**Hand-over after visit: university robotics laboratory**

The laboratory needs one machine this year, with no repeat order in sight. It is a two-wheel-drive indoor robot base with a six-axis arm, a gripper and a small trailer. Researchers will study driving among people, reversing with a trailer, and picking things up by sight and touch. They will open it up and rewire it often. It is a middle-priced product: sound parts, no luxury.

**Moving about**
- Passes doors with 900 mm clear width.
- With the trailer off and the arm tucked in, turns on the spot in a 1.6 m aisle.
- At least 0.6 m/s on level, wet-mopped floors; door sills up to 8 mm, taken slowly.
- Under 500 kg complete, for the lift.
- Trailer carries 30 kg; its angle must be known at all times.
- Distance travelled must stay true when a driven wheel slips.

**Handling**
- Payload 2 kg, objects up to 50 mm wide, from tables 750 mm high and up to 400 mm in from the edge.
- Tool face to ISO 9409-1-31.5-4-M5.

**Power**
- Six hours at an average of 600 W.
- Charges overnight from the laboratory's 48 V, 20 A charger.
- Two people can change the batteries without a hoist.

**To be carried**
- Their laser scanner, 155 wide, 156 deep and 180 mm high, level, with a free 180 degree view ahead.
- Their 19-inch, 6U VME computer rack.

**Safety**
- Notices obstacles on all sides, glass doors included.
- One failed contact must not defeat the emergency stop, and nothing restarts by itself.
- After a stop, one person can push the base and free the arm.

Our maker is a general engineering firm with machining, sheet metal, welding, woodwork and printing in house, and suppliers for castings, mouldings, forgings, springs, rubber and circuit boards.

# The design

**What the numbers ask for**

Six hours at 600 W is 3.6 kWh. The heaviest drive case on the level is the loaded train, about 430 kg, pulling away at 0.5 m/s². That takes 215 N, plus about 85 N of rolling resistance at 2 %. The arm's worst case is 2 kg held level at full stretch. With one machine to build, any mould or die would be paid for by a single robot. So nearly all the made pieces are cut, folded, welded, turned, milled or printed.

**Turning in the aisle: where the drive axle goes**

Two driven wheels on one axle turn the base on the spot. With that axle 150 mm from the rear bumper, the rounded front corners would swing on a radius of about 1.10 m, too much for a 1.6 m aisle. In the middle of the 1,208 mm length, the bumper's corners swing on 0.68 m and the hitch plate behind it on 0.70 m.

The base then needs castors at both ends, which makes six supports. Rigid castors could lift the drive wheels clear on a sill, so the drive wheels are fixed and the four twin-wheel castors are sprung. Each spring is fitted 8 mm short of its free length at 49.3 N/mm, which gives 394 N, or 415 N at the wheels through the arm's 81 and 77 mm levers. That leaves about 2,000 N on the drive wheels. A hydraulic damper stands inside each spring, because only these springs hold the base in pitch.

Each drive wheel is 270 mm across and gets 30 N m from a 300 W motor and a 60:1 planetary reducer. The pair pulls 2 × 30 / 0.135 = 444 N against the 300 N needed. The wheel's 25 mm axle runs in two 6205 bearings in its own housing, so the reducer carries no wheel load.

A driven wheel that slips reports false distance. A narrow sprung wheel therefore rolls inboard of each, with its own encoder.

**Frame and batteries**

The frame is 30 × 2.5 mm square S235 tube welded to an 8 mm floor plate. Folded sheet could be lighter, but tube needs only sawing and a drilling jig, and leaves the bays open for rewiring.

Four 12 V, 100 Ah lead blocks give 4.8 kWh, so the day's work takes 75 % of them. A lithium pack of the same energy would weigh about 45 kg instead of 130 kg. By estimate the mass limit is met without it, so the cheaper blocks win. Each weighs 32.5 kg and slides out sideways. Folding flaps carry it until it stands 9 mm clear of the deck's edge, where two people lift it straight up in two straps.

**The arm, axis by axis**

Links of 290 and 375 mm and a 212 mm hand reach 877 mm from the shoulder, which stands 1,174 mm high. The torques below use estimated masses of 3.8 kg for the forearm, 2.8 kg for yoke and wrist, and 1.7 kg for the hand, with their centres placed cautiously far out.

- Shoulder: 9.81 × (3.8 × 0.48 + 2.8 × 0.665 + 1.7 × 0.80 + 2 × 0.866) = 66 N m, and about 4 for the upper arm. The drive is rated at 80 N m.
- Elbow: 37 N m by the same sum, against 40.
- Wrist pitch and forearm roll: about 6.4 N m each, against 8.
- Tool roll: 3.9 N m, enough for 2 kg held 0.15 m off its axis.
- Waist: no weight to lift on a level floor. Its 50 N m brings the stretched arm to 60 deg/s in about 0.1 s.

An elbow motor at the elbow would add about 5 N m at the shoulder and use up half of the margin left there. It sits in a tail behind the shoulder, as a counterweight, and drives through a toothed belt. All six axes use strain-wave reducers with crossed-roller output bearings, which carry the links. The forearm roll has a 6808 ball bearing at its far end as well. Spring brakes hold the first five.

The links are 6061 aluminium, mostly turned or milled. At the shoulder's 150 N m peak, the front rail under the arm takes about 2,100 N. That bends the tube to about 105 MPa, or 180 MPa at the bolt sleeves if their welds carry nothing. S235 yields at 235. Fatigue at those welds is still to be worked out, and may ask for a thicker wall.

The gripper's pinion turns at 1.25 N m on a 9 mm radius between two racks, so each jaw presses with 69 N. The jaws open 60 mm. A force sensor sits behind the gripper and a camera above it.

**Seeing glass, and stopping**

A laser looks through glass, so 32 ultrasonic modules ring the base and the scanner covers the front. The scanner stands on the front shelf. The arm's stand posts begin 2.5 mm behind its centre line, out of the half circle.

Each of three stop buttons, two at the front and one at the rear, opens two channels, and each channel drops its own contactor. Only a reset button at the rear restores power. One held button releases both wheel brakes, and five more release the arm brakes one axis at a time.

**Trailer**

A bent-tube loop carries a plywood deck on two 280 mm wheels. The hitch pin turns in two ball bearings and drives an absolute encoder. The drawbar also pitches and rolls, so both wheels stay on the floor.

**Leads and service**

Conduits run outside the arm between swivelling fittings, so that joints bend them but do not twist them. The leads for the wrist, tool and camera pass through the hollow forearm roll drive. Wheel amplifiers, converters and stop board sit on two drawers under the batteries.

**Order of assembly**

1. Weld and paint the frame.
2. Fit the measuring wheels, drive units and tub, then the floor sonars.
3. Slide in the battery box and drawers; fit the rack, deck and top bay.
4. Slide in the batteries; fit doors, scanner, bumper, castors and hitch.
5. Build the arm from the column outward, then pin on the trailer.

**Check against the brief**

- 900 mm door: met; 796 mm over the bumper.
- 1.6 m aisle: met; 1.40 m with the hitch plate.
- 0.6 m/s: met for speed; 300 deg/s on a 135 mm radius is 0.71 m/s. Grip when wet is to be tested: pulling the loaded train away needs a friction of 300 / 2,000 = 0.15, or else a gentler start.
- 8 mm sills: to be tested. The castors lift 77 × sin 9° = 12 mm, but the buffers bite from 7.
- Under 500 kg: about 400 kg by estimate; to be weighed.
- Trailer load 30 kg and trailer angle: met; spread out, the load bends the 9 mm deck to 2 MPa, against plywood's 20 or more; the hitch swings 80 degrees each way.
- Distance under slip: to be tested.
- 2 kg payload: not shown, with only 3 N m to spare at the elbow on estimated masses; forearm, wrist and hand must first be weighed.
- 50 mm objects: met; 60 mm.
- Table reach: not met at full stretch, to be tested nearer in. The fingers reach 565 mm past the bumper at 800 mm height, but the camera lead hangs about 190 mm below the wrist and drags on the table: the wrist is then at 890 mm (800 + 212 × 374 / 877), the lead at 700. It must be held up along the wrist, with slack for the joints worked out.
- Tool face: met for the threads, pin hole, 20 mm pilot and rim. The flange is 60 mm across, so its front 6 mm are turned down to the standard's 40.
- Six hours: met on nominal capacity; to be tested on aged batteries. At 80 %, their usual end of life, they would probably fall short at this six-hour rate, and must be replaced sooner.
- Charging: to be tested. 75 Ah at 20 A is about four hours, plus the slow finish. A 20 A charging fuse would have no margin, so it is a 25 A one, loaded to 80 %, with 4 mm² leads to the socket.
- Battery change: to be tested; the grip on a battery's inner face is reached only through the 40 mm gap under the side rail, where a hand would be caught as the battery rises. Two webbing straps therefore come with the robot, 1.2 m long, with a loop at each end and each good for the whole 32.5 kg. They pass under the battery, and up through the 9 mm behind it.
- Scanner and rack: both fit, if the rack is no deeper than the 186 mm drawn, which the laboratory must confirm; the two ends of the scan are to be tested, and the stand posts moved back if they clip it.
- Obstacles all round: not met, as no sonar faces table-top height or looks behind the trailer; lower down, to be tested on glass. More must be added at that height on every side, and at the trailer's rear, with their places and leads worked out, and a second multiplexer; its draw is to be checked, as the first may take 7.5 of the 5 V converter's 12 A and leaves 4.5: a second like it needs a larger converter.
- Emergency stop: met by design for wheels and arm; the gripper keeps its power and can pinch on at 69 N, so its jaws need a release. With buttons only at the front, someone beside the trailer would have to walk forward, so a third opens the same channels at the base's rear. That still leaves a step or two from the trailer's far end; the laboratory is to be asked whether that will do.
- Moving it by hand after a stop: to be tested, as the reducers resist being turned from outside; both brake releases need the battery isolator on. Once released, shoulder and elbow sink, so a notice at the buttons must say to hold them first.
- Cost: not costed.

The stiff castor springs are the main trade-off. They keep the base steady under the arm, but they limit it to ramps of about 1:33, an estimate still to be tested. The wrist is packed tightly too, with 0.5 mm between the turning pitch shaft and the tool-roll motor.

These changes asked for above are not in the model that follows: the camera lead held up along the wrist, the sonars at table-top height and behind the trailer with their supply, the jaw release and the brake notice. I hold its release until all are, and until the fatigue at the front rail's welds is worked out. The two lifting straps are loose and not in the model either, so they must be ordered apart from its parts.

design.py (build123d, millimetres) builds the pieces and their assembly, and ends with product, the parts list, where each made piece names the folder of its shop programs. Its other words: bodies: what moves as one, the first standing still; joins: how the copies of a body hold; joints: a tree, each at 0 in the pose drawn; stops: copies that meet at the end of a range; couples: gears, screws, belts and cables; followers: pushed along until they touch; rolls: how it runs on the floor; springs: their two ends; cables: drawn only; order: each copy with the way it comes from, and how far; show: about six seconds of the product at work; along: threaded on before the wire is fixed; bends: pressed aside as the other moves; carries: the load of its use; yearly: how many are made in a year; spec: the ratings, loads, sizes and flows of such a product; drives: what moves each axis; tools: tool points with their payload. Part 1 of 6:

FILE: design.py
"""A two-wheel-drive laboratory base with a GT6A six-axis arm and a trailer.

The robot drives toward -y, +x is its left side, and the origin lies on the floor under the drive axle.
"""
from collections import defaultdict
from functools import cache
from math import acos, asin, atan, ceil, cos, degrees, pi, radians, sin, sqrt, tan
from types import SimpleNamespace as Sizes

from build123d import *


# ---------------------------------------------------------------- pose
WAIST_ANGLE = 13  # to the left
UPPER_ARM_LEAN, FOREARM_LEAN, TOOL_LEAN = 30.5, 145, 103  # forward from upright
HITCH_ANGLE = 12
FRONT_SWIVEL, REAR_SWIVEL = 14, -6

# ---------------------------------------------------------------- frame
TUBE, TUBE_WALL, TUBE_R = 30, 2.5, 4
FLOOR_Z, FLOOR_T = 282, 8  # top face
FLOOR_WINDOWS = Sizes(x=130, y=((-465, -215), (200, 365)))  # air for the fans
SLEEVE_D = 14  # welded into a tube where a bolt clamps through it
RIVET_NUT = Sizes(m=5, d=7, head=9, length=11, thread=6.5)
UNDER_Z = FLOOR_Z - FLOOR_T
FLOOR = Sizes(x=357, y=566, r=86)
BUMPER = Sizes(x=379, y=585, r=105, z=267, d=38, wall=2)
TAB = Sizes(length=40, width=30, t=10, hole=23, side_y=220, end_x=97)
BEAM_X, BEAM_Y, HITCH_BEAM_Y = 180, 490, 390
POST_X, POST_Y, TOP_Z, POST_HOLE_Z = 330, 262, 760, 496
RAIL_Z, POST_TOP = TOP_Z - TUBE / 2, TOP_Z - TUBE
SIDE_X = POST_X + TUBE / 2
BAY_Y = POST_Y + TUBE / 2
SHELF_Z, SHELF_T = 435, 4
FRONT_SHELF, REAR_SHELF = Sizes(y=557, cut=70), Sizes(y=565, cut=60)
PILLARS = [(270, 350), (150, 475)]
STAND_X, STAND_Y, STAND_RAIL_Y, STAND_BOLT_X = 325, -355, -305, 108
REAR_POST_X, REAR_POST_Y = 305, 455
BACK_Y, BACK_T = REAR_POST_Y + TUBE / 2, 6
PANEL_SCREW_Z = (465, 700)
PANEL_RAIL_Y = 310
PANEL = Sizes(t=2, way=(325, 535), ties=[(345, 510), (425, 510)])
DOOR = Sizes(t=3, bottom=284, open_y=245, sonars=(322, 474), window=(490, 718), low_z=300, top_y=(-200, 0, 200), sill_y=(-160, 160))
WINDOW_SCREWS = [(y, z) for y in (-170, 170) for z in (482, 724)]
SILL, SILL_T, SILL_Z = 40, 5, 325
DECK_T, DECK_FRONT, DECK_REAR = 6, -245, 540
DECK_Z = TOP_Z + DECK_T
DECK_SCREW_Y, DECK_SCREW_X = (-150, 150), 200
LID = Sizes(x=315, front=-90, rear=435, z=915, t=3, post=20)
LID_POSTS = [(s * (LID.x - LID.post / 2), y) for s in (-1, 1) for y in (LID.front + LID.post / 2, 115, LID.rear - LID.post / 2)]
STRIP = Sizes(x=48, width=50, length=205, lean=9, pitch=24, t=3)
GUARD = Sizes(x=-295, y=268, width=45, drop=202, foot=54, t=8, r=12, pitch=24, screw=38)

# ---------------------------------------------------------------- drive and measuring wheels
WHEEL_D, WHEEL_W, RIM_D = 270, 60, 236
AXLE_Z = WHEEL_D / 2
TUB = Sizes(x=280, y=175, bottom=52, top=240, plate=12, t=2, r=10, screw_z=(80, 150, 220), hang_y=(-150, -60, 60, 150), vent=(207, 82, 14), slot=(234, 80, 24, 8))
LUG = Sizes(y=158, z=180, w=22, h=38, out=25, sunk=9)  # a jack lifts under it to change a wheel
HOUSING = Sizes(d=90, length=60, flange=124, flange_t=10, pcd=108, gear_pcd=70)
DRIVE_AXLE = Sizes(d=25, start=-103, collar=(-58, -45), end=64, key=(8, 7, 40), key_z=(-81, 40))  # keyed into the reducer and into the wheel
GEARMOTOR = Sizes(d=80, gear=70, motor=95, brake=30, encoder=17)
ODO = Sizes(d=66, cord=3, x=238, t=8, pivot=(-95, 72), stop=(-52, 58), swing=(-3, 11.5), spring_y=-60, seat_z=72, spring=40)  # the wheel drops 5 and lifts 20
ODO_HUB = Sizes(d=38, length=24, pcd=30, encoder=16, stub=6, cut=(190, 266))

# ---------------------------------------------------------------- castors and hitch
CASTOR_X, CASTOR_Y = 250, 465
CASTOR = Sizes(d=150, w=30, gap=42, trail=50, top=216, head=20, stub=22, cheek=8, front=-42, rear=38, pivot=(-27, 78), stop=(-14, 122), swing=(-4.5, 9),  # the wheels drop 6 and lift 12
               spring_y=54, seat_z=92, spring=92, tongue=9, arm=15, block=(36, 22, 40), block_z=180, bar_end=100)
# Inside each spring a damper's plunger follows the arm. Its buffer takes the load from 7 of lift on: a full stop needs 7.5, so the stop pin is not reached
DAMPER = Sizes(d=16, length=50, stud=(6, 9), rod=6, piston=(12, 3), nose=5, buffer=12, stroke=(-7, 13.5))
SWIVEL = Sizes(d=58, length=56, flange=96, flange_t=12, pcd=76)
HITCH = Sizes(y=640, z=108, plate_z=UNDER_Z - TUBE, t=12, bolt_x=40, head=44, slot=16, roof=18.6, stub=44, stub_d=15, swing=80)
CLEVIS = Sizes(d=12, length=55, head=(20, 4), hole=3.2, hole_z=49.5, wire=3)  # ISO 2341 B
HITCH_STOP = Sizes(r=130, post=25, foot=70, pad=5, pad_h=70)

# ---------------------------------------------------------------- trailer, measured from the hitch
LOOP = Sizes(x=328, y=340, r=100, z=180, d=38, wall=2)
LOOP_Y, TRAILER_AXLE_Y = 875, 880
TRAILER_WHEEL = Sizes(d=280, rim=176, w=45, x=250, hole=22, hole_pcd=110)
BEARER_X, DRAWBAR_D, DRAWBAR_WALL, DRAWBAR_START = 215, 34, 3, 45
EYE = Sizes(d=32, t=15, nose=-20, flats=30, shoulder=40, shank=20, end=100, pin=6, pin_z=85, slot=(9, 6.2))  # it rolls in the drawbar, so that both wheels stay down
BOARD = Sizes(x=240, y=LOOP.y - 26, t=9, screw_y=260)
SADDLE = Sizes(r=42, t=12, screw_x=30, h=TRAILER_WHEEL.d / 2 + 1.5 * TUBE - HITCH.z)

# ---------------------------------------------------------------- sensors
SONAR = Sizes(w=48, h=140, foot=10, block=20, depth=38, cell=29, cell_t=10, cells=(43, 105), screw=14, screw_back=30, board=(62, 128), board_z=(16, 132))
SONAR_END_X, SONAR_DOOR_Y = (-234, -143, -52, 52, 143, 234), (-180, -60, 60, 180)
SCANNER = Sizes(w=155, d=156, h=180, y=-450, cut=12, window=(10, 108), back=72, blend=25, bay=(-331, 156, 38, 22), screws=((-312, 50), (-312, 115)))
BRACKET = Sizes(t=3, front=-335, rear=-277, h=135, screw=(50, -285))

# ---------------------------------------------------------------- supply and electronics
BATTERY = Sizes(w=134, d=453, h=290, pitch=134.5, z=400)
BOX = Sizes(x=272, y=233, top=630, t=3, strap_z=605, strap_y=(-10, 10))  # the batteries slide with 0.5 of play at each end; the strap clamps them
LEG = Sizes(y=209, w=50, t=5, foot=33, screw_x=291)
RUNNER = Sizes(y=220, w=12, h=20, end=343)
# A flap is clamped upright beside each runner. With the door off and its screw slackened it folds down, and carries a battery on until this stands clear of the deck, at the flap's nose
FLAP = Sizes(x=308, t=8, hole=8.4, reach=180, nose=(10, 20), stop=(-25, 2.5), tail=30)
DRAWER = Sizes(x=(32, 300), y=180, t=6, screw=(288, 150), grip=(284, 90, 18))  # with its door off, each slides out from under the batteries
DRAWER_Z = FLOOR_Z + DRAWER.t
GATE = Sizes(t=6, bar=(20, 12), foot=405, screw_z=(430, 570))  # with door and gate off, the batteries slide out sideways
BATTERY_PAD = Sizes(length=440, h=60, t=3, z=550)  # felt; it takes up the batteries' tolerance
RACK = Sizes(w=436, h=266, d=186, ears=482.6, z=596, slot=20.32, holes=(232.5, 95), card_screw=127.5)  # 19 inch, 6U
CARD_SLOTS = {"Processor card": (0, 1, 2), "Interface card": (3, 4, 5, 6)}
HOOD = Sizes(x=318, depth=50, z=597, h=185, t=2, lip=45, screw=(282, 60))
FANS, FAN = [(-100, 370), (100, 370)], Sizes(w=120, t=20, pitch=105, guard=1)
# Flanged units: width, depth, height and the places of each on the two drawers, the deck or the rear shelf.
IN_DRAWERS = {"Drive drawer": {"Wheel amplifier": (76, 130, 45, [(-225, 95)]), "Contactor": (60, 60, 70, [(-140, 120), (-70, 120)])},
              "Supply drawer": {"Wheel amplifier": (76, 130, 45, [(225, 95)]), "Converter 24 V": (62, 116, 30, [(70, 100)]), "Converter 12 V": (62, 116, 30, [(142, 100)]),
                                "Converter 5 V": (62, 116, 30, [(70, -80)]), "Rail fuses": (66, 130, 30, [(140, -80)]), "Sonar multiplexer": (90, 120, 30, [(224, -80)])}}
ON_DECK = {"Arm amplifier": (160, 36, 125, [(-185, 155 + 46 * k) for k in range(6)]), "Arm supply": (105, 170, 130, [(-232, -10)]),
           "Network unit": (400, 200, 130, [(40, -10)]), "Junction box": (30, 100, 28, [(-POST_X, 10)]),
           "Stop box": (56, 56, 24, [(-280, -204), (248, -204), (248, 496)]), "Radio modem": (40, 64, 82, [(-290, 493)]), "Beacon": (20, 20, 143, [(-258, 500)]),
           "Brake box": (100, 40, 28, [(145, -190)])}
ON_SHELF = {"Isolator": (50, 36, 28, [(-280, 515)]), "Charge fuse": (60, 24, 24, [(-170, 550)]), "Branch fuses": (130, 36, 24, [(10, 543)]),
            "Reset box": (56, 40, 30, [(282, 505)])}  # clear of the rack's way out
EAR, EAR_T = 12, 3
STOP_BOARD = Sizes(w=150, d=100, at=(-175, -80), holes=[(x, y) for x in (-70, 0, 70) for y in (-45, 45)], spacer=8)
CHARGER_BOX = Sizes(w=36, d=50, h=25, at=(-304, 503), pitch=34)
FLOOR_WAYS = [(0, -60), (0, 60)]
DECK_WAYS = [(-50, 170), (140, 170)]
SHELF_WAYS = [(-60, 500), (60, 500)]
WAY, WIDE_WAY, LEAD_WAY = 44, 22, 16  # holes for grommets

# ---------------------------------------------------------------- arm
ARM_Y, SHOULDER_Z, UPPER_ARM, FOREARM = -376, 1174, 290, 375
ARM_PLATE = Sizes(x=125, front=-478, rear=-247, t=12)
FOOT = Sizes(w=200, t=12, bolt=82, pcd=126)
FOOT_Z = TOP_Z + ARM_PLATE.t
COLUMN = Sizes(d=140, bore=112, z=FOOT_Z + FOOT.t, top=1015, cap=10, seam=10,
               ports=[(90, 880), (90, 808), (120, 830)])  # bearing and height; the fittings stand low, so that the tail of the upper arm passes over them
PLATES = {"Type plate": Sizes(arc=64, z=(848, 926)), "Rating plate": Sizes(arc=70, z=(798, 840))}  # on the column's front
PLATE_T = 0.8
MOUNT = Sizes(d=122, skirt=35, flange=5, body=88, depth=21, floor=6)
TURRET = Sizes(z=1066, top=1250, near=-42, far=32, ledge=44, blend=8, well=56, floor=14, cap=112, cap_t=13, cap_wall=4, cap_pcd=100, ports=[(31, 0), (-14, -30), (-16, 33)])
LINK = Sizes(x=73, t=47, w=136, tail=195, web=10, wall=10, cover=15, skin=4, port=124, tie=(92, 8), hood=70, hood_end=10, spacer=32, posts=(38, 32),
             boss=(-68, 64, 21), well=80)  # the web is thicker round the shoulder, over the stop's groove
DRUM = Sizes(d=124, near=-40, far=43, well=48, floor=32, screws=(33, 50), collar=120, notch=(12, 1.5))
TUBE_4 = Sizes(d=62, start=4, end=245, seat_end=27, bore=46, wrist_d=58, port=290, seam=307)
ROLL_SHAFT = Sizes(d=37, bore=26, floor=6, pcd=31, way=20, stop_z=42, switch_z=21, tube=(16, 0.5), bush=(14, 8))  # the wrist's leads run through its middle
YOKE = Sizes(d=66, t=10, back=45, cheek_x=50, cheek_r=30, pcd=48, screws=(-22.5, -7.5, 7.5, 22.5), pad=(16, 7, 1.5), pad_y=28.5)
WRIST = Sizes(d=64, near=-32, far=49, nose=36, output=52)
CAN = Sizes(bore=54, length=72, forearm=102, end=5, collar=6, depth=14, floor=5, shelf=3, way=23.5, way_d=8, screw=4.5, under=0.4, lid=3, port=15)
# A fixed guide leads the wrist's leads round a flare into the turning cable tube, clear of its edge; a clamp holds them just before the bend
GUIDE = Sizes(throat=14, flare=12, base=2, collar=(20, 7), pad=(-24, -7, 13), r=26, top=20, screws=[(-20, -10), (-20, 10)], clamp=8, ear=3, wall=2.5, pinch=0.4)
STANDOFF = Sizes(pcd=29, length=35, across=5.5, stud=6)  # two carry the cap of the forearm's can
FLANGE = Sizes(d=60, rim=40, rim_l=6, output=57, face=66, pcd=31.5, pilot=20)  # ISO 9409-1-31.5-4-M5
SENSOR = Sizes(d=58, end=92, holes=[(-23, 0), (23, 0), (0, -23)], dowels=[(-20, -12), (20, 12)])
GRIP = Sizes(x=53, low=-45, top=22, front=150, channel=140, half=16.5, wall=(131, 134), cover=4, opening=60, tip=212, finger=12, pad=7, teeth=18,
             cover_screws=[(-20, 19.2), (-45, 19.2), (-40, -35), (40, -35)], pocket=(84, 42, 16), pocket_z=120, lid_x=47.5, board=(76, 34), board_x=33)
FINGER_X = GRIP.opening / 2 + GRIP.pad + GRIP.finger / 2
CAMERA = Sizes(side=30, length=56, tilt=27, knee=126, start=16, screws=(32, 56), foot=(20, 136))
PORT, WRIST_PORT, FOREARM_PORT, MAIN_PORT, PORT_PITCH = 16, 20, 25, 32, 1.5
# Thread: piece, bore and diameter. Each fitting grips the leads, and holds their conduit in a ring that swivels, so that no joint twists a conduit
FITTINGS = {MAIN_PORT: ("Main fitting", 26, 39), FOREARM_PORT: ("Forearm fitting", 20, 32), WRIST_PORT: ("Wrist fitting", 16, 30), PORT: ("Conduit fitting", 12, 26)}
# Screened hybrid leads for motor, brake, encoder and home switch: 3 x 0.75 and 10 x 0.14 mm2 for axes 1 to 3, 3 x 0.25 and 10 x 0.08 for axes 4 to 6
HEAVY, LIGHT, THIN = 8.5, 6, 4
BEND = 3.1  # a lead's least radius, in diameters
SEAM = Sizes(w=1, depth=0.6)
# Each axis has an inductive switch that faces a half-turn groove in the next link. The groove's end is the zero, and the switch tells on which side of it the joint stands
HOME = Sizes(d=4, length=40, play=0.2, gap=1, groove=8, depth=3, way_pcd=99, way=8)
WRIST_HOME = Sizes(d=3, length=22, short=12, play=0.2, gap=0.5, groove=5, depth=2.5)
# The controller keeps to 160, 110, 135, 160 and 105 degrees. Beyond that a lug meets a buffer at the end of an arc groove (axes 1 to 3), a pin a second pin (4), or the wrist a pad (5)
STOP = Sizes(d=5, lug=10, groove=12, buffer_t=8)
LUGS = {"waist": Sizes(r=59, half=7, h=8, buffer=8), "shoulder": Sizes(r=59, half=20, h=16, buffer=15), "elbow": Sizes(r=53.5, half=8, h=8, buffer=15)}  # half: degrees
TRAVEL = Sizes(waist=163, shoulder=113, elbow=138, roll=165.4, pitch=106, flange=180)
PULLEY = Sizes(d=40.6, w=15, z=24, belt=(10, 1.2))  # T5, 26 teeth, on a T5-1100 belt

# Strain-wave units with their own crossed-roller bearing; the output face is at z = 0, and a spare hole on the bolt circle passes the home switch
SIZE_25 = Sizes(nose=86, nose_l=28, flange=107, flange_t=10, pilot=78, pilot_l=14, pcd=96, n=6, m=5, phase=30, out=62, out_pcd=42, out_n=6, out_m=8, deep=14, shaft=10, bore=0, spare=0)
SIZE_20 = Sizes(nose=73, nose_l=21, flange=93, flange_t=8, pilot=68, pilot_l=14, pcd=82, n=6, m=5, phase=30, out=52, out_pcd=32, out_n=6, out_m=6, deep=11, shaft=10, bore=0, spare=180)
SIZE_14 = Sizes(nose=40, nose_l=14, flange=56, flange_t=6, pilot=38, pilot_l=8, pcd=48, n=4, m=3, phase=45, out=30, out_pcd=20, out_n=4, out_m=4, deep=9, shaft=6, bore=0, spare=270)
HOLLOW_14 = Sizes(**vars(SIZE_14) | dict(out_pcd=21, out_n=8, out_m=2.5, deep=8, shaft=19, bore=16.1, spare=None))
SIZE_11 = Sizes(nose=32, nose_l=12, flange=49, flange_t=5, pilot=30, pilot_l=6, pcd=42, n=4, m=3, phase=45, out=22, out_pcd=12, out_n=4, out_m=3, deep=6, shaft=3, bore=0, spare=180)
REGISTER = 2  # every output flange enters its link by this much
# Keyed two-row plugs of 14 ways: 3 mm pitch and 12 A a contact, or 2 mm and 3 A. Their crimped contacts are latched in once the lead is drawn through its fittings
LARGE_PLUG = Sizes(piece="Large plug", nose=(22, 8.5, 8), hood=(25, 11.5, 12), socket=10)
SMALL_PLUG = Sizes(piece="Small plug", nose=(16, 5, 5), hood=(18, 7, 8), socket=6)
# Brushless servomotors; the mounting face is at z = 0. socket: the part that carries it, its bearing, and the radius and height of its foot
WAIST_MOTOR = Sizes(d=70, length=105, pilot=30, pcd=50, m=5, shaft=10, bore=0, reach=19, brake=(50, 20), encoder=(40, 14), plug=LARGE_PLUG, socket=("stator", 180, 31, -105))
SHOULDER_MOTOR = Sizes(d=80, length=40, pilot=30, pcd=50, m=5, shaft=10, bore=0, reach=19, brake=(50, 14), encoder=(30, 10), plug=LARGE_PLUG, socket=("stator", 0, 31, -40))
ELBOW_MOTOR = Sizes(d=63, length=48, pilot=25, pcd=48, m=4, shaft=10, bore=0, reach=24, brake=(50, 16), encoder=(40, 10), plug=LARGE_PLUG, socket=("stator", 66, 31, -48))
ROLL_MOTOR = Sizes(d=42, length=32, pilot=22, pcd=29, m=3, shaft=19, bore=16.6, reach=13, brake=(38, 12), encoder=(36, 10), plug=SMALL_PLUG, socket=("encoder", 0, 21, -48))
WRIST_MOTOR = Sizes(d=40, length=36, pilot=15, pcd=25, m=3, shaft=6, bore=0, reach=13, brake=(32, 12), encoder=(30, 6), plug=SMALL_PLUG, socket=("stator", 76, 20, -36))
FLANGE_MOTOR = Sizes(d=34, length=18, pilot=9, pcd=18, m=3, shaft=3, bore=0, reach=10, brake=(0, 0), encoder=(22, 4), plug=SMALL_PLUG, socket=("side", 180, 17, -5.5))
SOCKET = Sizes(w=10, out=4)  # keyed, on the side of each wheel motor's encoder
GRIPPER_MOTOR = Sizes(d=22, length=50, shaft=6, reach=25)

# ---------------------------------------------------------------- standard parts
PITCH = {2: 0.4, 2.5: 0.45, 3: 0.5, 4: 0.7, 5: 0.8, 6: 1, 8: 1.25, 10: 1.5} | dict.fromkeys(FITTINGS, PORT_PITCH)
CLEAR = {2: 2.4, 2.5: 2.9, 3: 3.4, 4: 4.5, 5: 5.5, 6: 6.6, 8: 9, 10: 11}
CAP_HEAD = {2: 3.8, 2.5: 4.5, 3: 5.5, 4: 7, 5: 8.5, 6: 10, 8: 13, 10: 16}
BUTTON_HEAD = {3: 5.7, 4: 7.6, 5: 9.5, 6: 10.5}
SUNK_HEAD = 2.24
BEARINGS = {"608": (8, 22, 7, 12), "6002": (15, 32, 9, 20.4), "6004": (20, 42, 12, 27), "6205": (25, 52, 15, 33.6), "6808": (40, 52, 7, 43.6)}
SLIP, TIGHT, DRIVEN = 0.04, 0.04, 0.08  # play or interference on a diameter
K5, N7 = 0.01, 0.015  # interference of a bearing's inner and outer ring
KEY_TIGHT = 0.03  # a P9 keyway
BOND = 0.1  # the bonding layer under a tyre

PX, NX, PY, NY, UP, DOWN = (1, 0, 0), (-1, 0, 0), (0, 1, 0), (0, -1, 0), (0, 0, 1), (0, 0, -1)
LOW = (Align.CENTER, Align.CENTER, Align.MIN)


# ================================================================ sketches and features
HOLES, PROFILES, GROOVES = [], [], []  # hole table, turned profiles and arc grooves, as they are drawn


def outline(*points, on=Plane.XY):
    """A closed outline; a third number rounds that corner."""
    with BuildSketch(on) as sketch:
        Polygon(*[p[:2] for p in points], align=None)
        for x, y, *radius in points:
            if radius and radius[0]:
                fillet(sketch.vertices().sort_by_distance((x, y, 0))[0], radius[0])
    return sketch.sketch


def rectangle(x0, x1, y0, y1, r=0, on=Plane.XY):
    return outline((x0, y0, r), (x1, y0, r), (x1, y1, r), (x0, y1, r), on=on)


def half_section(*points, edge=0.5, sharp=None):
    """(diameter, z) round a turned piece; every outside corner gets a lead-in chamfer, but for the one at the height sharp."""
    corners = [Vector(d / 2, z) for d, z in points]
    turn = sum(a.cross(b).Z for a, b in zip(corners, corners[1:] + corners[:1]))
    path = []
    for before, here, after in zip(corners[-1:] + corners[:-1], corners, corners[1:] + corners[:1]):
        a, b = here - before, after - here
        if edge and here.X > 0 and here.Y != sharp and a.cross(b).Z * turn > 0 and abs(a.dot(b)) < 1e-6 and min(a.length, b.length) > 2.1 * edge:
            path += [here - a.normalized() * edge, here + b.normalized() * edge]
        else:
            path.append(here)
    PROFILES.append([(p.X, p.Y) for p in path])
    return outline(*PROFILES[-1], on=Plane.XZ)


def folded(path, t, r):
    """The section of a bent sheet in XZ: path is its middle line, r the inside radius."""
    line = [Vector(*p) for p in path]
    ways = [(b - a).normalized() for a, b in zip(line, line[1:])]
    sides = {1: [], -1: []}
    for p, a, b in zip(line, ways[:1] + ways, ways + ways[-1:]):
        mitre = Vector(-a.Y - b.Y, a.X + b.X) / (1 + a.dot(b))
        for side, points in sides.items():
            q, bend = p + mitre * side * t / 2, a.cross(b).Z * side
            points.append((q.X, q.Y, 0 if abs(bend) < 1e-6 else r if bend > 0 else r + t))
    return outline(*sides[-1], *reversed(sides[1]), on=Plane.XZ)


def ring(pcd, n, z=0, phase=0):
    return [(pcd / 2 * cos(radians(phase + 360 * k / n)), pcd / 2 * sin(radians(phase + 360 * k / n)), z) for k in range(n)]


def corners(x, y, z=0, at=(0, 0)):
    return [(at[0] + i * x, at[1] + j * y, z) for i in (-1, 1) for j in (-1, 1)]


def level(points, z):
    return [(p[0], p[1], z) for p in points]


def block(x0, x1, y0, y1, z0, z1, mode=Mode.ADD):
    with Locations((x0, y0, z0)):
        Box(x1 - x0, y1 - y0, z1 - z0, align=Align.MIN, mode=mode)


def boss(points, way, d, length, mode=Mode.ADD):
    with Locations(*[Plane(p, z_dir=way) for p in points]):
        Cylinder(d / 2, length, align=LOW, mode=mode)


def drill(points, way, d, depth, **more):
    """Holes along way. m: threaded; sunk: the diameter of a countersink; reamed: a fit."""
    HOLES.extend(Sizes(**{"at": Vector(p), "way": Vector(way), "d": d, "depth": depth, "m": 0, "sunk": 0, "reamed": False, "thread": 0} | more) for p in points)
    boss(points, way, d, depth, Mode.SUBTRACT)


def ream(points, way, d, depth):
    drill(points, way, d, depth, reamed=True)


def tap_through(points, way, m, depth):
    drill(points, way, m, depth, m=m)


def countersink(points, way, d, mouth, depth):
    drill(points, way, d, depth, sunk=mouth)
    with Locations(*[Plane(p, z_dir=way) for p in points]):
        Cone(mouth / 2, d / 2, (mouth - d) / 2, align=LOW, mode=Mode.SUBTRACT)


def sink(points, way, m, depth, under=0):
    """Clearance holes with a seat for an ISO 10642 head, which lies flush or so much under."""
    countersink(points, way, CLEAR[m], SUNK_HEAD * m + 2 * under, depth)


def tap(points, way, m, depth):
    """Blind threads, with the core hole two pitches deeper."""
    drill(points, way, m - PITCH[m], depth + 2 * PITCH[m], m=m, thread=depth)
    boss(points, way, m, depth, Mode.SUBTRACT)


def cut(sketch, amount, way=None):
    extrude(sketch, amount, dir=way, mode=Mode.SUBTRACT)


def square_tube(length):
    half = TUBE / 2
    extrude(rectangle(-half, half, -half, half, TUBE_R), length / 2, both=True)
    inner = half - TUBE_WALL
    extrude(rectangle(-inner, inner, -inner, inner, TUBE_R - TUBE_WALL), length / 2, both=True, mode=Mode.SUBTRACT)


def on_wall(way, places):
    return [Vector(0, 0, z) - Vector(way) * TUBE / 2 for z in places]


def wall_holes(way, d, places, both=False):
    """Holes in a square tube, drilled along way through one wall or both."""
    drill(on_wall(way, places), way, d, TUBE if both else TUBE_WALL)


def fixing_holes(piece):
    """The holes for a tube's rivet nuts and sleeves."""
    for way, places in TUBE_NUTS.get(piece, {}).items():
        countersink(on_wall(way, places), way, RIVET_NUT.d, RIVET_NUT.head, TUBE_WALL)
    if piece in TUBE_SLEEVES:
        for way in (PX, NX):  # the chamfer takes the weld, which is dressed flush
            countersink(on_wall(way, TUBE_SLEEVES[piece]), way, SLEEVE_D + 0.2, SLEEVE_D + 4, TUBE_WALL)


def grille(places):
    """Slots over a fan, too narrow for a finger."""
    with BuildSketch() as slots:
        for x in range(-48, 49, 12):
            with Locations(*[(fan_x + x, fan_y) for fan_x, fan_y in places]):
                SlotOverall(2 * round(sqrt(56 ** 2 - x ** 2)), 8, rotation=90)
    return slots.sketch


def half_loop(loop):
    """Half of a rounded rectangle of round tube, on the +x side."""
    with BuildLine() as path:
        FilletPolyline((0, -loop.y), (loop.x, -loop.y), (loop.x, loop.y), (0, loop.y), radius=loop.r)
    with BuildSketch(Plane((0, -loop.y, 0), z_dir=PX)) as section:
        Circle(loop.d / 2)
        Circle(loop.d / 2 - loop.wall, mode=Mode.SUBTRACT)
    sweep(section.sketch, path.line)


def keyway(d, key, z):
    """A closed keyway on the +x side of a shaft."""
    with BuildSketch(Plane((d / 2, 0, z), x_dir=UP, z_dir=PX)) as slot:
        SlotOverall(key[2] - KEY_TIGHT, key[0] - KEY_TIGHT)
    cut(slot.sketch, 4, NX)


def arc_groove(on, r, start, end, width, depth):
    """A groove along an arc about a plane's origin; the plane's normal points out of the metal."""
    GROOVES.append(Sizes(on=on, r=r, start=start, end=end, width=width, depth=depth))
    with BuildSketch(on) as slot:
        with BuildLine(mode=Mode.PRIVATE) as arc:
            CenterArc((0, 0), r, start, end - start)
        SlotArc(arc.line.edge(), width)
    cut(slot.sketch, depth, -on.z_dir)


def home_groove(on, r, width, depth):
    """At the joint's zero the switch stands on the plane's X axis, over the groove's end."""
    edge = degrees(width / 2 / r)
    arc_groove(on, r, edge, 180 - edge, width, depth)


def stop_groove(on, joint):
    """At the joint's zero the lug stands opposite the switch. A buffer's round back lies in each end of the groove."""
    lug = LUGS[joint]
    back, play = Vector(lug.r, lug.buffer - STOP.lug / 2), (STOP.groove - STOP.lug) / 2
    half = getattr(TRAVEL, joint) + lug.half + degrees(atan(back.Y / back.X) - sqrt(play ** 2 - (back.length - lug.r) ** 2) / lug.r)
    arc_groove(on, lug.r, 180 - half, 180 + half, STOP.groove, lug.h)


def leave_lug(lug, z, bearing):
    """Takes a turned rim away down to z, but for the lug."""
    section = rectangle(lug.r - STOP.lug, lug.r + STOP.lug, z, z + lug.h, on=Plane.XZ.rotated((0, 0, bearing + lug.half)))
    revolve(section, Axis.Z, 360 - 2 * lug.half, mode=Mode.SUBTRACT)


def seam(d, z):
    revolve(rectangle(d / 2 - SEAM.depth, d / 2, z, z + SEAM.w, on=Plane.XZ), Axis.Z, mode=Mode.SUBTRACT)


def spare_hole(g, z=0):
    return ring(g.pcd, 1, z, g.spare)


def stop_slot(size, pin, play=3):
    """The slot in which a fixed pin ends a sprung arm's swing, both ways."""
    pivot = Vector(size.pivot)
    a, b = [pivot + (Vector(size.stop) - pivot).rotate(Axis.Z, -angle) for angle in size.swing]
    with BuildSketch() as slot:
        with Locations((a + b) / 2):
            SlotOverall((b - a).length + pin, pin + play, rotation=Vector(PX).get_signed_angle(b - a, Vector(UP)))
    return slot.sketch


def bearing_seat(name, tight=N7):
    """Bore and depth for a pressed outer ring."""
    return BEARINGS[name][1] - tight, BEARINGS[name][2]


def unit_ears(w, d):
    """Where a flanged unit takes its two screws: beyond the ends of its longer side."""
    return [(s * (w + EAR) / 2, 0) if w > d else (0, s * (d + EAR) / 2) for s in (-1, 1)]


def unit_screws(units, z):
    return [(x + dx, y + dy, z) for w, d, h, places in units.values() for x, y in places for dx, dy in unit_ears(w, d)]


# ================================================================ places that several pieces share
def sonar_place(x, y, z, facing):
    return Pos(x, y, z) * Rot(0, 0, facing)


FLOOR_SONARS = [sonar_place(x, y, FLOOR_Z, a) for y, a in ((-555, 0), (562, 180)) for x in SONAR_END_X] + [
    sonar_place(s * x, y, FLOOR_Z, s * a) for s in (-1, 1) for x, y, a in ((316, -528, 45), (350, -430, 90), (350, -315, 90), (355, 355, 90), (355, 455, 90), (321, 541, 135))]
DOOR_SONAR_X = 365
SONAR_FEET = [(s * SONAR.screw, SONAR.screw_back, 0) for s in (-1, 1)]
CASTOR_PLACES = corners(CASTOR_X, CASTOR_Y)
TAB_PLACES = [Pos(s * (BUMPER.x - BUMPER.d / 2), e * TAB.side_y, UNDER_Z - TAB.t) * Rot(0, 0, 90 + 90 * s) for s in (-1, 1) for e in (-1, 1)] + [
    Pos(s * TAB.end_x, e * (BUMPER.y - BUMPER.d / 2), UNDER_Z - TAB.t) * Rot(0, 0, -90 * e) for s in (-1, 1) for e in (-1, 1)]
HITCH_BOLTS = [(s * HITCH.bolt_x, y) for s in (-1, 1) for y in (HITCH_BEAM_Y, BEAM_Y)]
GUARD_SCREWS = [(GUARD.x + s * GUARD.pitch / 2, GUARD.y + GUARD.screw) for s in (-1, 1)]
TUB_SCREWS = [(s * (TUB.x - TUB.plate / 2), y) for s in (-1, 1) for y in TUB.hang_y]
BOX_SCREWS = [p[:2] for p in corners(LEG.screw_x, LEG.y)]
DRAWER_SCREWS = [p[:2] for p in corners(*DRAWER.screw)]
STOP_BOARD_SCREWS = [(STOP_BOARD.at[0] + x, STOP_BOARD.at[1] + y) for x, y in STOP_BOARD.holes]
DECK_SCREWS = [(s * POST_X, y) for s in (-1, 1) for y in DECK_SCREW_Y] + [(s * DECK_SCREW_X, REAR_POST_Y) for s in (-1, 1)]
CHARGER_SCREWS = [(CHARGER_BOX.at[0], CHARGER_BOX.at[1] + s * CHARGER_BOX.pitch / 2) for s in (-1, 1)]
STAND_BOLTS = [(s * STAND_BOLT_X, y) for s in (-1, 1) for y in (STAND_Y, -POST_Y)]
HITCH_STOPS = [Rot(0, 0, s * HITCH.swing) * Pos(-s * DRAWBAR_D / 2, HITCH_STOP.r, 0) * Rot(0, 0, 90 + 90 * s) for s in (-1, 1)]  # where the drawbar meets each pad
TUBE_SLEEVES = {"Hitch beam": (-HITCH.bolt_x, HITCH.bolt_x), "Cross rail": (-STAND_BOLT_X, STAND_BOLT_X), "Stand rail": (-STAND_BOLT_X, STAND_BOLT_X)}
TUBE_NUTS = {"Front beam": {PY: [STRIP.x + s * STRIP.pitch / 2 for s in (-1, 1)]},
             "Post": {NX: [DOOR.low_z - (POST_TOP + FLOOR_Z) / 2]},
             "Side rail": {NX: DOOR.top_y, PY: DECK_SCREW_Y},
             "Rear post": {way: [z - (POST_TOP + SHELF_Z) / 2 for z in PANEL_SCREW_Z] for way in (NX, NY)},
             "Rear tie": {NX: [PANEL_RAIL_Y - (REAR_POST_Y + POST_Y) / 2]},
             "Rear rail": {NX: (-DECK_SCREW_X, DECK_SCREW_X)},
             "Bearer": {NX: (-BOARD.screw_y, BOARD.screw_y)}}
COVER_SCREWS = [(u, s * (LINK.w - LINK.wall) / 2) for u in (60, 175, UPPER_ARM) for s in (-1, 1)]
HOOD_SCREWS = [(u, s * (LINK.w - LINK.wall) / 2) for u in (-40, -LINK.tail + 10) for s in (-1, 1)]


def where(frame, point):
    return (frame * Pos(point)).position


# ================================================================ welded frame
@cache
def make_floor_plate():
    with BuildPart() as part:
        extrude(rectangle(-FLOOR.x, FLOOR.x, -FLOOR.y, FLOOR.y, FLOOR.r), FLOOR_T)
        drill(CASTOR_PLACES + level(FLOOR_WAYS, 0), UP, WAY, FLOOR_T)
        for span in FLOOR_WINDOWS.y:
            cut(rectangle(-FLOOR_WINDOWS.x, FLOOR_WINDOWS.x, *span, 30), FLOOR_T)
        tap_through([(cx + px, cy + py, 0) for cx, cy, _ in CASTOR_PLACES for px, py, _ in ring(SWIVEL.pcd, 4, phase=45)] + level(HITCH_BOLTS, 0), UP, 8, FLOOR_T)
        drill(level([tuple(where(at, foot)) for at in FLOOR_SONARS for foot in SONAR_FEET], 0), UP, CLEAR[4], FLOOR_T)
        tap_through(level([tuple(where(at, (TAB.hole, 0, 0))) for at in TAB_PLACES] + GUARD_SCREWS + BOX_SCREWS + DRAWER_SCREWS, 0), UP, 6, FLOOR_T)
        sink(level(TUB_SCREWS, FLOOR_T), DOWN, 6, FLOOR_T)
    return part.part


@cache
def make_long_beam():
    with BuildPart() as part:
        square_tube(2 * BEAM_Y + TUBE)
    return part.part


@cache
def make_front_beam():
    with BuildPart() as part:
        square_tube(2 * BEAM_X - TUBE)
        fixing_holes("Front beam")
    return part.part


@cache
def make_hitch_beam():
    with BuildPart() as part:
        square_tube(2 * BEAM_X - TUBE)
        fixing_holes("Hitch beam")
    return part.part


@cache
def make_post():
    with BuildPart() as part:
        square_tube(POST_TOP - FLOOR_Z)
        fixing_holes("Post")
        wall_holes(PY, 4.5, [POST_HOLE_Z - (FLOOR_Z + POST_TOP) / 2], both=True)
    return part.part


@cache
def make_cross_rail():
    with BuildPart() as part:
        square_tube(2 * SIDE_X)
        fixing_holes("Cross rail")
    return part.part


@cache
def make_side_rail():
    with BuildPart() as part:
        square_tube(2 * POST_Y - TUBE)
        fixing_holes("Side rail")
    return part.part


@cache
def make_pillar():
    with BuildPart() as part:
        square_tube(SHELF_Z - SHELF_T - FLOOR_Z)
        wall_holes(PY, 4.5, [0])  # vent
    return part.part


def shelf_outline(shelf, way):
    return outline((-SIDE_X, way * BAY_Y), (SIDE_X, way * BAY_Y), (SIDE_X, way * (shelf.y - shelf.cut), 5), (SIDE_X - shelf.cut, way * shelf.y, 5),
                   (shelf.cut - SIDE_X, way * shelf.y, 5), (-SIDE_X, way * (shelf.y - shelf.cut), 5))


@cache
def make_front_shelf():
    with BuildPart() as part:
        extrude(shelf_outline(FRONT_SHELF, -1), SHELF_T, dir=UP)
        tap_through([(s * BRACKET.screw[0], BRACKET.screw[1], 0) for s in (-1, 1)], UP, 4, SHELF_T)
    return part.part


@cache
def make_rear_shelf():
    with BuildPart() as part:
        extrude(shelf_outline(REAR_SHELF, 1), SHELF_T, dir=UP)
        cut(grille(FANS), SHELF_T)
        tap_through([p for fan in FANS for p in corners(FAN.pitch / 2, FAN.pitch / 2, at=fan)] + unit_screws(ON_SHELF, 0), UP, 4, SHELF_T)
        drill(level(SHELF_WAYS, 0), UP, WAY, SHELF_T)
    return part.part


@cache
def make_fan_guard():
    with BuildPart() as part:
        extrude(rectangle(-FAN.w / 2, FAN.w / 2, -FAN.w / 2, FAN.w / 2, 6), FAN.guard)
        cut(grille([(0, 0)]), FAN.guard)
        drill(corners(FAN.pitch / 2, FAN.pitch / 2), UP, CLEAR[4], FAN.guard)
    return part.part


@cache
def make_stand_post():
    with BuildPart() as part:
        square_tube(POST_TOP - SHELF_Z)
        wall_holes(PY, 4.5, [0])  # vent
    return part.part


@cache
def make_stand_tie():
    with BuildPart() as part:
        square_tube(-STAND_Y - POST_Y - TUBE)
        wall_holes(PY, 4.5, [0])  # vent
    return part.part


@cache
def make_stand_rail():
    with BuildPart() as part:
        square_tube(2 * STAND_X + TUBE)
        fixing_holes("Stand rail")
    return part.part


@cache
def make_rear_post():
    with BuildPart() as part:
        square_tube(POST_TOP - SHELF_Z)
        fixing_holes("Rear post")
    return part.part


@cache
def make_rear_tie():
    with BuildPart() as part:
        square_tube(REAR_POST_Y - POST_Y - TUBE)
        fixing_holes("Rear tie")
        wall_holes(PY, 12, [LID_POSTS[-1][1] - (REAR_POST_Y + POST_Y) / 2], both=True)  # room for a screw head under the deck
    return part.part


@cache
def make_rear_rail():
    with BuildPart() as part:
        square_tube(2 * REAR_POST_X + TUBE)
        fixing_holes("Rear rail")
    return part.part


@cache
def make_crush_sleeve():
    with BuildPart() as part:
        Cylinder(SLEEVE_D / 2, TUBE, align=LOW)
        Cylinder(CLEAR[8] / 2, TUBE, align=LOW, mode=Mode.SUBTRACT)
    return part.part


@cache
def make_bumper_half():
    with BuildPart() as part:
        half_loop(BUMPER)
    return part.part


@cache
def make_bumper_tab():
    with BuildPart() as part:
        block(0, TAB.length, -TAB.width / 2, TAB.width / 2, 0, TAB.t)
        drill([(TAB.hole, 0, 0)], UP, CLEAR[6], TAB.t)
    return part.part


@cache
def make_front_strip():
    """A rubber strip that hangs from the front beam, clear of the floor."""
    with BuildPart() as part:
        shift, half = -STRIP.length * tan(radians(STRIP.lean)), STRIP.width / 2
        extrude(outline((shift - half, -STRIP.length + 10, 2), (shift + half, -STRIP.length + 10, 2), (half + 2, 10, 2), (2 - half, 10, 2)), STRIP.t)
        drill([(s * STRIP.pitch / 2, 0, 0) for s in (-1, 1)], UP, CLEAR[5], STRIP.t)
    return part.part


WHEEL_GUARD_PATH = [(0, GUARD.drop), (0, GUARD.t / 2), (GUARD.foot, GUARD.t / 2)]


@cache
def make_wheel_guard():
    with BuildPart() as part:
        extrude(folded(WHEEL_GUARD_PATH, GUARD.t, GUARD.r), GUARD.width / 2, both=True)
        drill([(y - GUARD.y, x - GUARD.x, 0) for x, y in GUARD_SCREWS], UP, CLEAR[6], GUARD.t)
    return part.part


# ================================================================ doors, panels, deck and lid
@cache
def make_door():
    with BuildPart() as part:
        extrude(rectangle(-BAY_Y, BAY_Y, DOOR.bottom, TOP_Z, 3), DOOR.t)
        for low, high in (DOOR.sonars, DOOR.window):
            cut(rectangle(-DOOR.open_y, DOOR.open_y, low, high, 3), DOOR.t)
        drill([(y, RAIL_Z, 0) for y in DOOR.top_y] + [(y, DOOR.low_z, 0) for y in (*DOOR.sill_y, -POST_Y, POST_Y)], UP, CLEAR[5], DOOR.t)
        tap_through(level(WINDOW_SCREWS, 0), UP, 3, DOOR.t)
    return part.part


@cache
def make_window():
    with BuildPart() as part:
        extrude(rectangle(-DOOR.open_y - 1, DOOR.open_y + 1, DOOR.sonars[1] + 1, POST_TOP - 0.5, 3), DOOR.t)
        drill(level(WINDOW_SCREWS, 0), UP, CLEAR[3], DOOR.t)
    return part.part


@cache
def make_name_plate():
    with BuildPart() as part:
        extrude(rectangle(-140, 140, -40, 40, 2), 1)
    return part.part


@cache
def make_sill():
    """An angle that carries a door's four sonars; its corner lies on the Z axis."""
    with BuildPart() as part:
        extrude(outline((0, 0), (SILL, 0), (SILL, SILL_T), (SILL_T, SILL_T), (SILL_T, SILL), (0, SILL)), DOOR.open_y, both=True)
        drill([(SIDE_X - DOOR_SONAR_X + SONAR.screw_back, 0, y + s * SONAR.screw) for y in SONAR_DOOR_Y for s in (-1, 1)], PY, CLEAR[4], SILL_T)
        tap_through([(0, SILL_Z - DOOR.low_z, y) for y in DOOR.sill_y], PX, 5, SILL_T)
    return part.part


SIDE_PANEL_SCREWS = [(REAR_POST_Y, z) for z in PANEL_SCREW_Z] + [(PANEL_RAIL_Y, RAIL_Z)]


@cache
def make_side_panel():
    with BuildPart() as part:
        extrude(rectangle(BAY_Y + 3, BACK_Y, SHELF_Z + 3, TOP_Z - 2, 2), PANEL.t)
        drill(level(SIDE_PANEL_SCREWS, 0), UP, CLEAR[5], PANEL.t)
        drill(level(PANEL.ties, 0), UP, CLEAR[4], PANEL.t)
        drill([(*PANEL.way, 0)], UP, LEAD_WAY, PANEL.t)
    return part.part


@cache
def make_rear_panel():
    with BuildPart() as part:
        x = REAR_POST_X + TUBE / 2
        extrude(rectangle(-x, x, SHELF_Z + 3, TOP_Z - 2, 2), BACK_T)
        cut(rectangle(-RACK.w / 2 - 2, RACK.w / 2 + 2, RACK.z - RACK.h / 2 - 1, RACK.z + RACK.h / 2 + 1, 1), BACK_T)
        drill([(s * REAR_POST_X, z, 0) for s in (-1, 1) for z in PANEL_SCREW_Z], UP, CLEAR[5], BACK_T)
        tap_through(corners(*RACK.holes, at=(0, RACK.z)), UP, 5, BACK_T)
        tap_through(corners(*HOOD.screw, at=(0, HOOD.z)), UP, 4, BACK_T)
    return part.part


CARD_GUARD_PATH = [(s * x, z) for s, x, z in ((-1, HOOD.x - HOOD.lip, HOOD.depth - HOOD.t / 2), (-1, HOOD.x - HOOD.t / 2, HOOD.depth - HOOD.t / 2), (-1, HOOD.x - HOOD.t / 2, HOOD.t / 2),
                                              (1, HOOD.x - HOOD.t / 2, HOOD.t / 2), (1, HOOD.x - HOOD.t / 2, HOOD.depth - HOOD.t / 2), (1, HOOD.x - HOOD.lip, HOOD.depth - HOOD.t / 2))]


@cache
def make_card_guard():
    with BuildPart() as part:
        extrude(folded(CARD_GUARD_PATH, HOOD.t, HOOD.t), HOOD.h / 2, both=True)
        drill(corners(*HOOD.screw), UP, 12, HOOD.t)  # for the driver
        drill(corners(*HOOD.screw, HOOD.depth), DOWN, CLEAR[4], HOOD.t)
    return part.part


@cache
def make_deck():
    with BuildPart() as part:
        x = REAR_POST_X + TUBE / 2 + 2
        extrude(outline((-SIDE_X, DECK_FRONT, 3), (SIDE_X, DECK_FRONT, 3), (SIDE_X, BAY_Y, 3), (x, BAY_Y, 3), (x, DECK_REAR, 3), (-x, DECK_REAR, 3), (-x, BAY_Y, 3), (-SIDE_X, BAY_Y, 3)), DECK_T)
        drill(level(DECK_SCREWS, 0), UP, CLEAR[5], DECK_T)
        drill(level(LID_POSTS, 0), UP, CLEAR[6], DECK_T)
        tap_through(unit_screws(ON_DECK, 0) + level(CHARGER_SCREWS, 0), UP, 4, DECK_T)
        drill(level(DECK_WAYS, 0), UP, WAY, DECK_T)
        drill(level(ON_DECK["Stop box"][3][:2], 0), UP, LEAD_WAY, DECK_T)  # the rear box's lead lies on the deck
        drill(level(ON_DECK["Brake box"][3], 0), UP, WIDE_WAY, DECK_T)
        with BuildSketch() as vents:  # over the card rack
            with Locations((0, 370)), GridLocations(16, 0, 10, 1):
                SlotOverall(110, 8, rotation=90)
        cut(vents.sketch, DECK_T)
    return part.part


@cache
def make_lid_post():
    with BuildPart() as part:
        Box(LID.post, LID.post, LID.z - DECK_Z, align=LOW)
        tap([(0, 0, 0)], UP, 6, 16)
        tap([(0, 0, LID.z - DECK_Z)], DOWN, 6, 15)
    return part.part


@cache
def make_lid():
    with BuildPart() as part:
        extrude(rectangle(-LID.x, LID.x, LID.front, LID.rear, 2), LID.t)
        drill(level(LID_POSTS, 0), UP, CLEAR[6], LID.t)
    return part.part


# ================================================================ battery box
BATTERY_TRAY_PATH = [(s * (BOX.y - BOX.t / 2), z) for s, z in ((-1, BOX.top - BATTERY.z + BOX.t), (-1, BOX.t / 2), (1, BOX.t / 2), (1, BOX.top - BATTERY.z + BOX.t))]
BATTERY_LEG_PATH = [(LEG.t / 2, BATTERY.z - BOX.t - FLOOR_Z), (LEG.t / 2, LEG.t / 2), (LEG.foot, LEG.t / 2)]
STRAP_DROP, STRAP_X = BATTERY.z + BATTERY.h + BOX.t - BOX.strap_z, BOX.x + GATE.t
BATTERY_STRAP_PATH = [(s * (STRAP_X + BOX.t / 2), z) for s, z in ((-1, STRAP_DROP + 15), (-1, BOX.t / 2), (1, BOX.t / 2), (1, STRAP_DROP + 15))]
GATE_Y = BOX.y + GATE.bar[1]

GATE_SCREWS = [(s * (GATE_Y - GATE.bar[1] / 2), z) for s in (-1, 1) for z in GATE.screw_z]


@cache
def make_battery_tray():
    with BuildPart() as part:
        extrude(folded(BATTERY_TRAY_PATH, BOX.t, BOX.t), BOX.x, both=True)
    return part.part


@cache
def make_battery_leg():
    with BuildPart() as part:
        extrude(folded(BATTERY_LEG_PATH, LEG.t, LEG.t), LEG.w / 2, both=True)
        drill([(LEG.screw_x - BOX.x + LEG.t, 0, 0)], UP, CLEAR[6], LEG.t)
    return part.part


@cache
def make_battery_runner():
    with BuildPart() as part:
        Box(RUNNER.h, RUNNER.w, RUNNER.end - BOX.x, align=LOW)
        tap_through([(up, -RUNNER.w / 2, FLAP.x + out - BOX.x) for out, up in ((0, 0), FLAP.stop)], PY, 8, RUNNER.w)
    return part.part


@cache
def make_runner_flap():
    """It is drawn lying down, about its pivot; its tail then bears up against a screw's head."""
    with BuildPart() as part:
        f, half, (nose, high) = FLAP, RUNNER.h / 2, FLAP.nose
        under = f.stop[1] - CAP_HEAD[8] / 2
        extrude(outline((-f.tail, -half, 2), (f.reach + nose, -half, 3), (f.reach + nose, half + high, 3), (f.reach, half + high, 3), (f.reach, half), (-half, half, 6),
                        (f.stop[0] + half / 2, under, 2), (-f.tail, under, 1)), f.t / 2, both=True)
        drill([(0, 0, -f.t / 2)], UP, f.hole, f.t)
    return part.part


def drawer(name, side):
    (x, length, width), units = DRAWER.grip, IN_DRAWERS[name]
    extrude(rectangle(*sorted(side * x for x in DRAWER.x), -DRAWER.y, DRAWER.y, 8), DRAWER.t)
    cut(rectangle(side * x - width / 2, side * x + width / 2, -length / 2, length / 2, 6), DRAWER.t)  # for the fingers
    drill([(x, y, 0) for x, y in DRAWER_SCREWS if x * side > 0], UP, CLEAR[6], DRAWER.t)
    tap_through(unit_screws(units, 0), UP, 4, DRAWER.t)


@cache
def make_drive_drawer():
    with BuildPart() as part:
        drawer("Drive drawer", -1)
        tap_through(level(STOP_BOARD_SCREWS, 0), UP, 3, DRAWER.t)
    return part.part


@cache
def make_supply_drawer():
    with BuildPart() as part:
        drawer("Supply drawer", 1)
    return part.part


@cache
def make_gate_bar():
    with BuildPart() as part:
        Box(*GATE.bar, BOX.top - GATE.foot, align=LOW)
        tap_through([(GATE.bar[0] / 2, 0, z - GATE.foot) for z in GATE.screw_z], NX, 5, GATE.bar[0])
    return part.part


@cache
def make_battery_gate():
    with BuildPart() as part:
        extrude(rectangle(-GATE_Y, GATE_Y, GATE.foot, BOX.top, 3), GATE.t)
        drill(level(GATE_SCREWS, 0), UP, CLEAR[5], GATE.t)
        tap_through([(y, BOX.strap_z, 0) for y in BOX.strap_y], UP, 5, GATE.t)
    return part.part


@cache
def make_battery_pad():
    with BuildPart() as part:
        Box(BATTERY_PAD.length, BATTERY_PAD.h, BATTERY_PAD.t, align=LOW)
    return part.part


@cache
def make_battery_strap():
    with BuildPart() as part:
        extrude(folded(BATTERY_STRAP_PATH, BOX.t, BOX.t), 20, both=True)
        with BuildSketch(Plane.YZ) as slots:  # to press it down on the batteries
            with Locations(*[(y, STRAP_DROP) for y in BOX.strap_y]):
                SlotOverall(CLEAR[5] + 6, CLEAR[5], rotation=90)
        extrude(slots.sketch, STRAP_X + BOX.t, both=True, mode=Mode.SUBTRACT)
    return part.part


# ================================================================ drive units: Z runs outward from the tub's side
TUB_PATH = [(s * (TUB.y + TUB.t / 2), z) for s, z in ((-1, TUB.top - TUB.bottom + TUB.t), (-1, TUB.t / 2), (1, TUB.t / 2), (1, TUB.top - TUB.bottom + TUB.t))]
ODO_BRACKET_Z = (ODO.seat_z + ODO.spring + 6, ODO.seat_z + ODO.spring + 20)


@cache
def make_tub_side():
    with BuildPart() as part:
        extrude(outline((-TUB.y, TUB.bottom, TUB.r + 1), (TUB.y, TUB.bottom, TUB.r + 1), (TUB.y, UNDER_Z), (-TUB.y, UNDER_Z)), TUB.plate)
        drill([(0, AXLE_Z, 0)], UP, HOUSING.d + 0.5, TUB.plate)
        tap_through([(x, y + AXLE_Z, 0) for x, y, _ in ring(HOUSING.pcd, 4, phase=45)] + [(s * LUG.y, LUG.z, 0) for s in (-1, 1)], UP, 8, TUB.plate)
        tap_through([(*ODO.pivot, 0)], UP, 6, TUB.plate)
        ream([(*ODO.stop, 0)], UP, 6, TUB.plate)
        sink([(ODO.spring_y, z, TUB.plate) for z in ODO_BRACKET_Z], DOWN, 4, TUB.plate)
        tap([(y, UNDER_Z, TUB.plate / 2) for y in TUB.hang_y], NY, 6, 16)
        for s in (-1, 1):
            tap([(s * TUB.y, z, TUB.plate / 2) for z in TUB.screw_z], (-s, 0, 0), 5, 12)
    return part.part


@cache
def make_tub():
    with BuildPart() as part:
        extrude(folded(TUB_PATH, TUB.t, TUB.r), TUB.x, both=True)
        for s in (-1, 1):  # the measuring wheels reach the floor here
            cut(rectangle(-115, 115, *sorted(s * x for x in ODO_HUB.cut), 8), TUB.t)
        drill([(-TUB.y - TUB.t, s * (TUB.x - TUB.plate / 2), z - TUB.bottom + TUB.t) for s in (-1, 1) for z in TUB.screw_z], PX, CLEAR[5], 2 * (TUB.y + TUB.t))
        x, z, d = TUB.vent
        drill([(-TUB.y - TUB.t, s * x, z - TUB.bottom + TUB.t) for s in (-1, 1)], PX, d, 2 * (TUB.y + TUB.t))
        x, z, length, width = TUB.slot
        with BuildSketch(Plane.YZ) as slots:
            with Locations(*[(s * x, z - TUB.bottom + TUB.t) for s in (-1, 1)]):
                SlotOverall(length, width, rotation=90)
        extrude(slots.sketch, TUB.y + TUB.t, both=True, mode=Mode.SUBTRACT)
    return part.part


@cache
def make_jack_lug():
    with BuildPart() as part:
        Box(LUG.w, LUG.h, LUG.out, align=LOW)
        drill([(0, 0, LUG.out)], DOWN, 14, LUG.sunk)
        drill([(0, 0, LUG.out)], DOWN, CLEAR[8], LUG.out)
    return part.part


@cache
def make_axle_housing():
    with BuildPart() as part:
        h, (seat, width) = HOUSING, bearing_seat("6205")
        inner = DRIVE_AXLE.collar[1] + width
        revolve(half_section((seat, -h.length), (h.d - SLIP, -h.length), (h.d - SLIP, 0), (h.flange, 0), (h.flange, h.flange_t), (seat, h.flange_t),
                             (seat, h.flange_t - width), (46, h.flange_t - width), (46, inner), (seat, inner)), Axis.Z)
        drill(ring(h.gear_pcd, 4, h.flange_t), DOWN, 11, h.flange_t)
        drill(ring(h.gear_pcd, 4, 0), DOWN, CLEAR[6], h.length)
        sink(ring(h.pcd, 4, h.flange_t, 45), DOWN, 8, h.flange_t)
    return part.part


@cache
def make_drive_axle():
    with BuildPart() as part:
        a, (inner, outer) = DRIVE_AXLE, DRIVE_AXLE.collar
        revolve(half_section((0, a.start), (a.d + K5, a.start), (a.d + K5, inner), (32, inner), (32, outer), (a.d + K5, outer),
                             (a.d + K5, HOUSING.flange_t), (a.d - SLIP, HOUSING.flange_t), (a.d - SLIP, a.end), (0, a.end)), Axis.Z)
        for z in a.key_z:
            keyway(a.d, a.key, z)
        tap([(0, 0, a.end)], DOWN, 8, 19)
    return part.part


@cache
def make_axle_spacer():
    with BuildPart() as part:
        length = HOUSING.flange_t - DRIVE_AXLE.collar[1] - 2 * BEARINGS["6205"][2]
        revolve(half_section((25.2, 0), (32, 0), (32, length), (25.2, length)), Axis.Z)
    return part.part


WHEEL_START, HUB_END = HOUSING.flange_t + 3, DRIVE_AXLE.end + 1
DRIVE_DISH, DRIVE_HOLLOW = Sizes(inner=70, outer=180, depth=12), Sizes(inner=50, outer=220, depth=26)
CASTOR_DISH, TRAILER_DISH = Sizes(inner=68, outer=112, depth=4), Sizes(inner=56, outer=162, depth=14)


def dish(size, z, way):
    """A ring-shaped hollow with walls at 45 degrees, in the face at z."""
    r0, r1, h = size.inner / 2, size.outer / 2, size.depth
    revolve(outline((r0, z), (r1, z), (r1 - h, z + way * h), (r0 + h, z + way * h), on=Plane.XZ), Axis.Z, mode=Mode.SUBTRACT)


@cache
def make_wheel_spacer():
    with BuildPart() as part:
        revolve(half_section((25.2, HOUSING.flange_t), (32, HOUSING.flange_t), (32, WHEEL_START), (25.2, WHEEL_START), edge=0.2), Axis.Z)
    return part.part
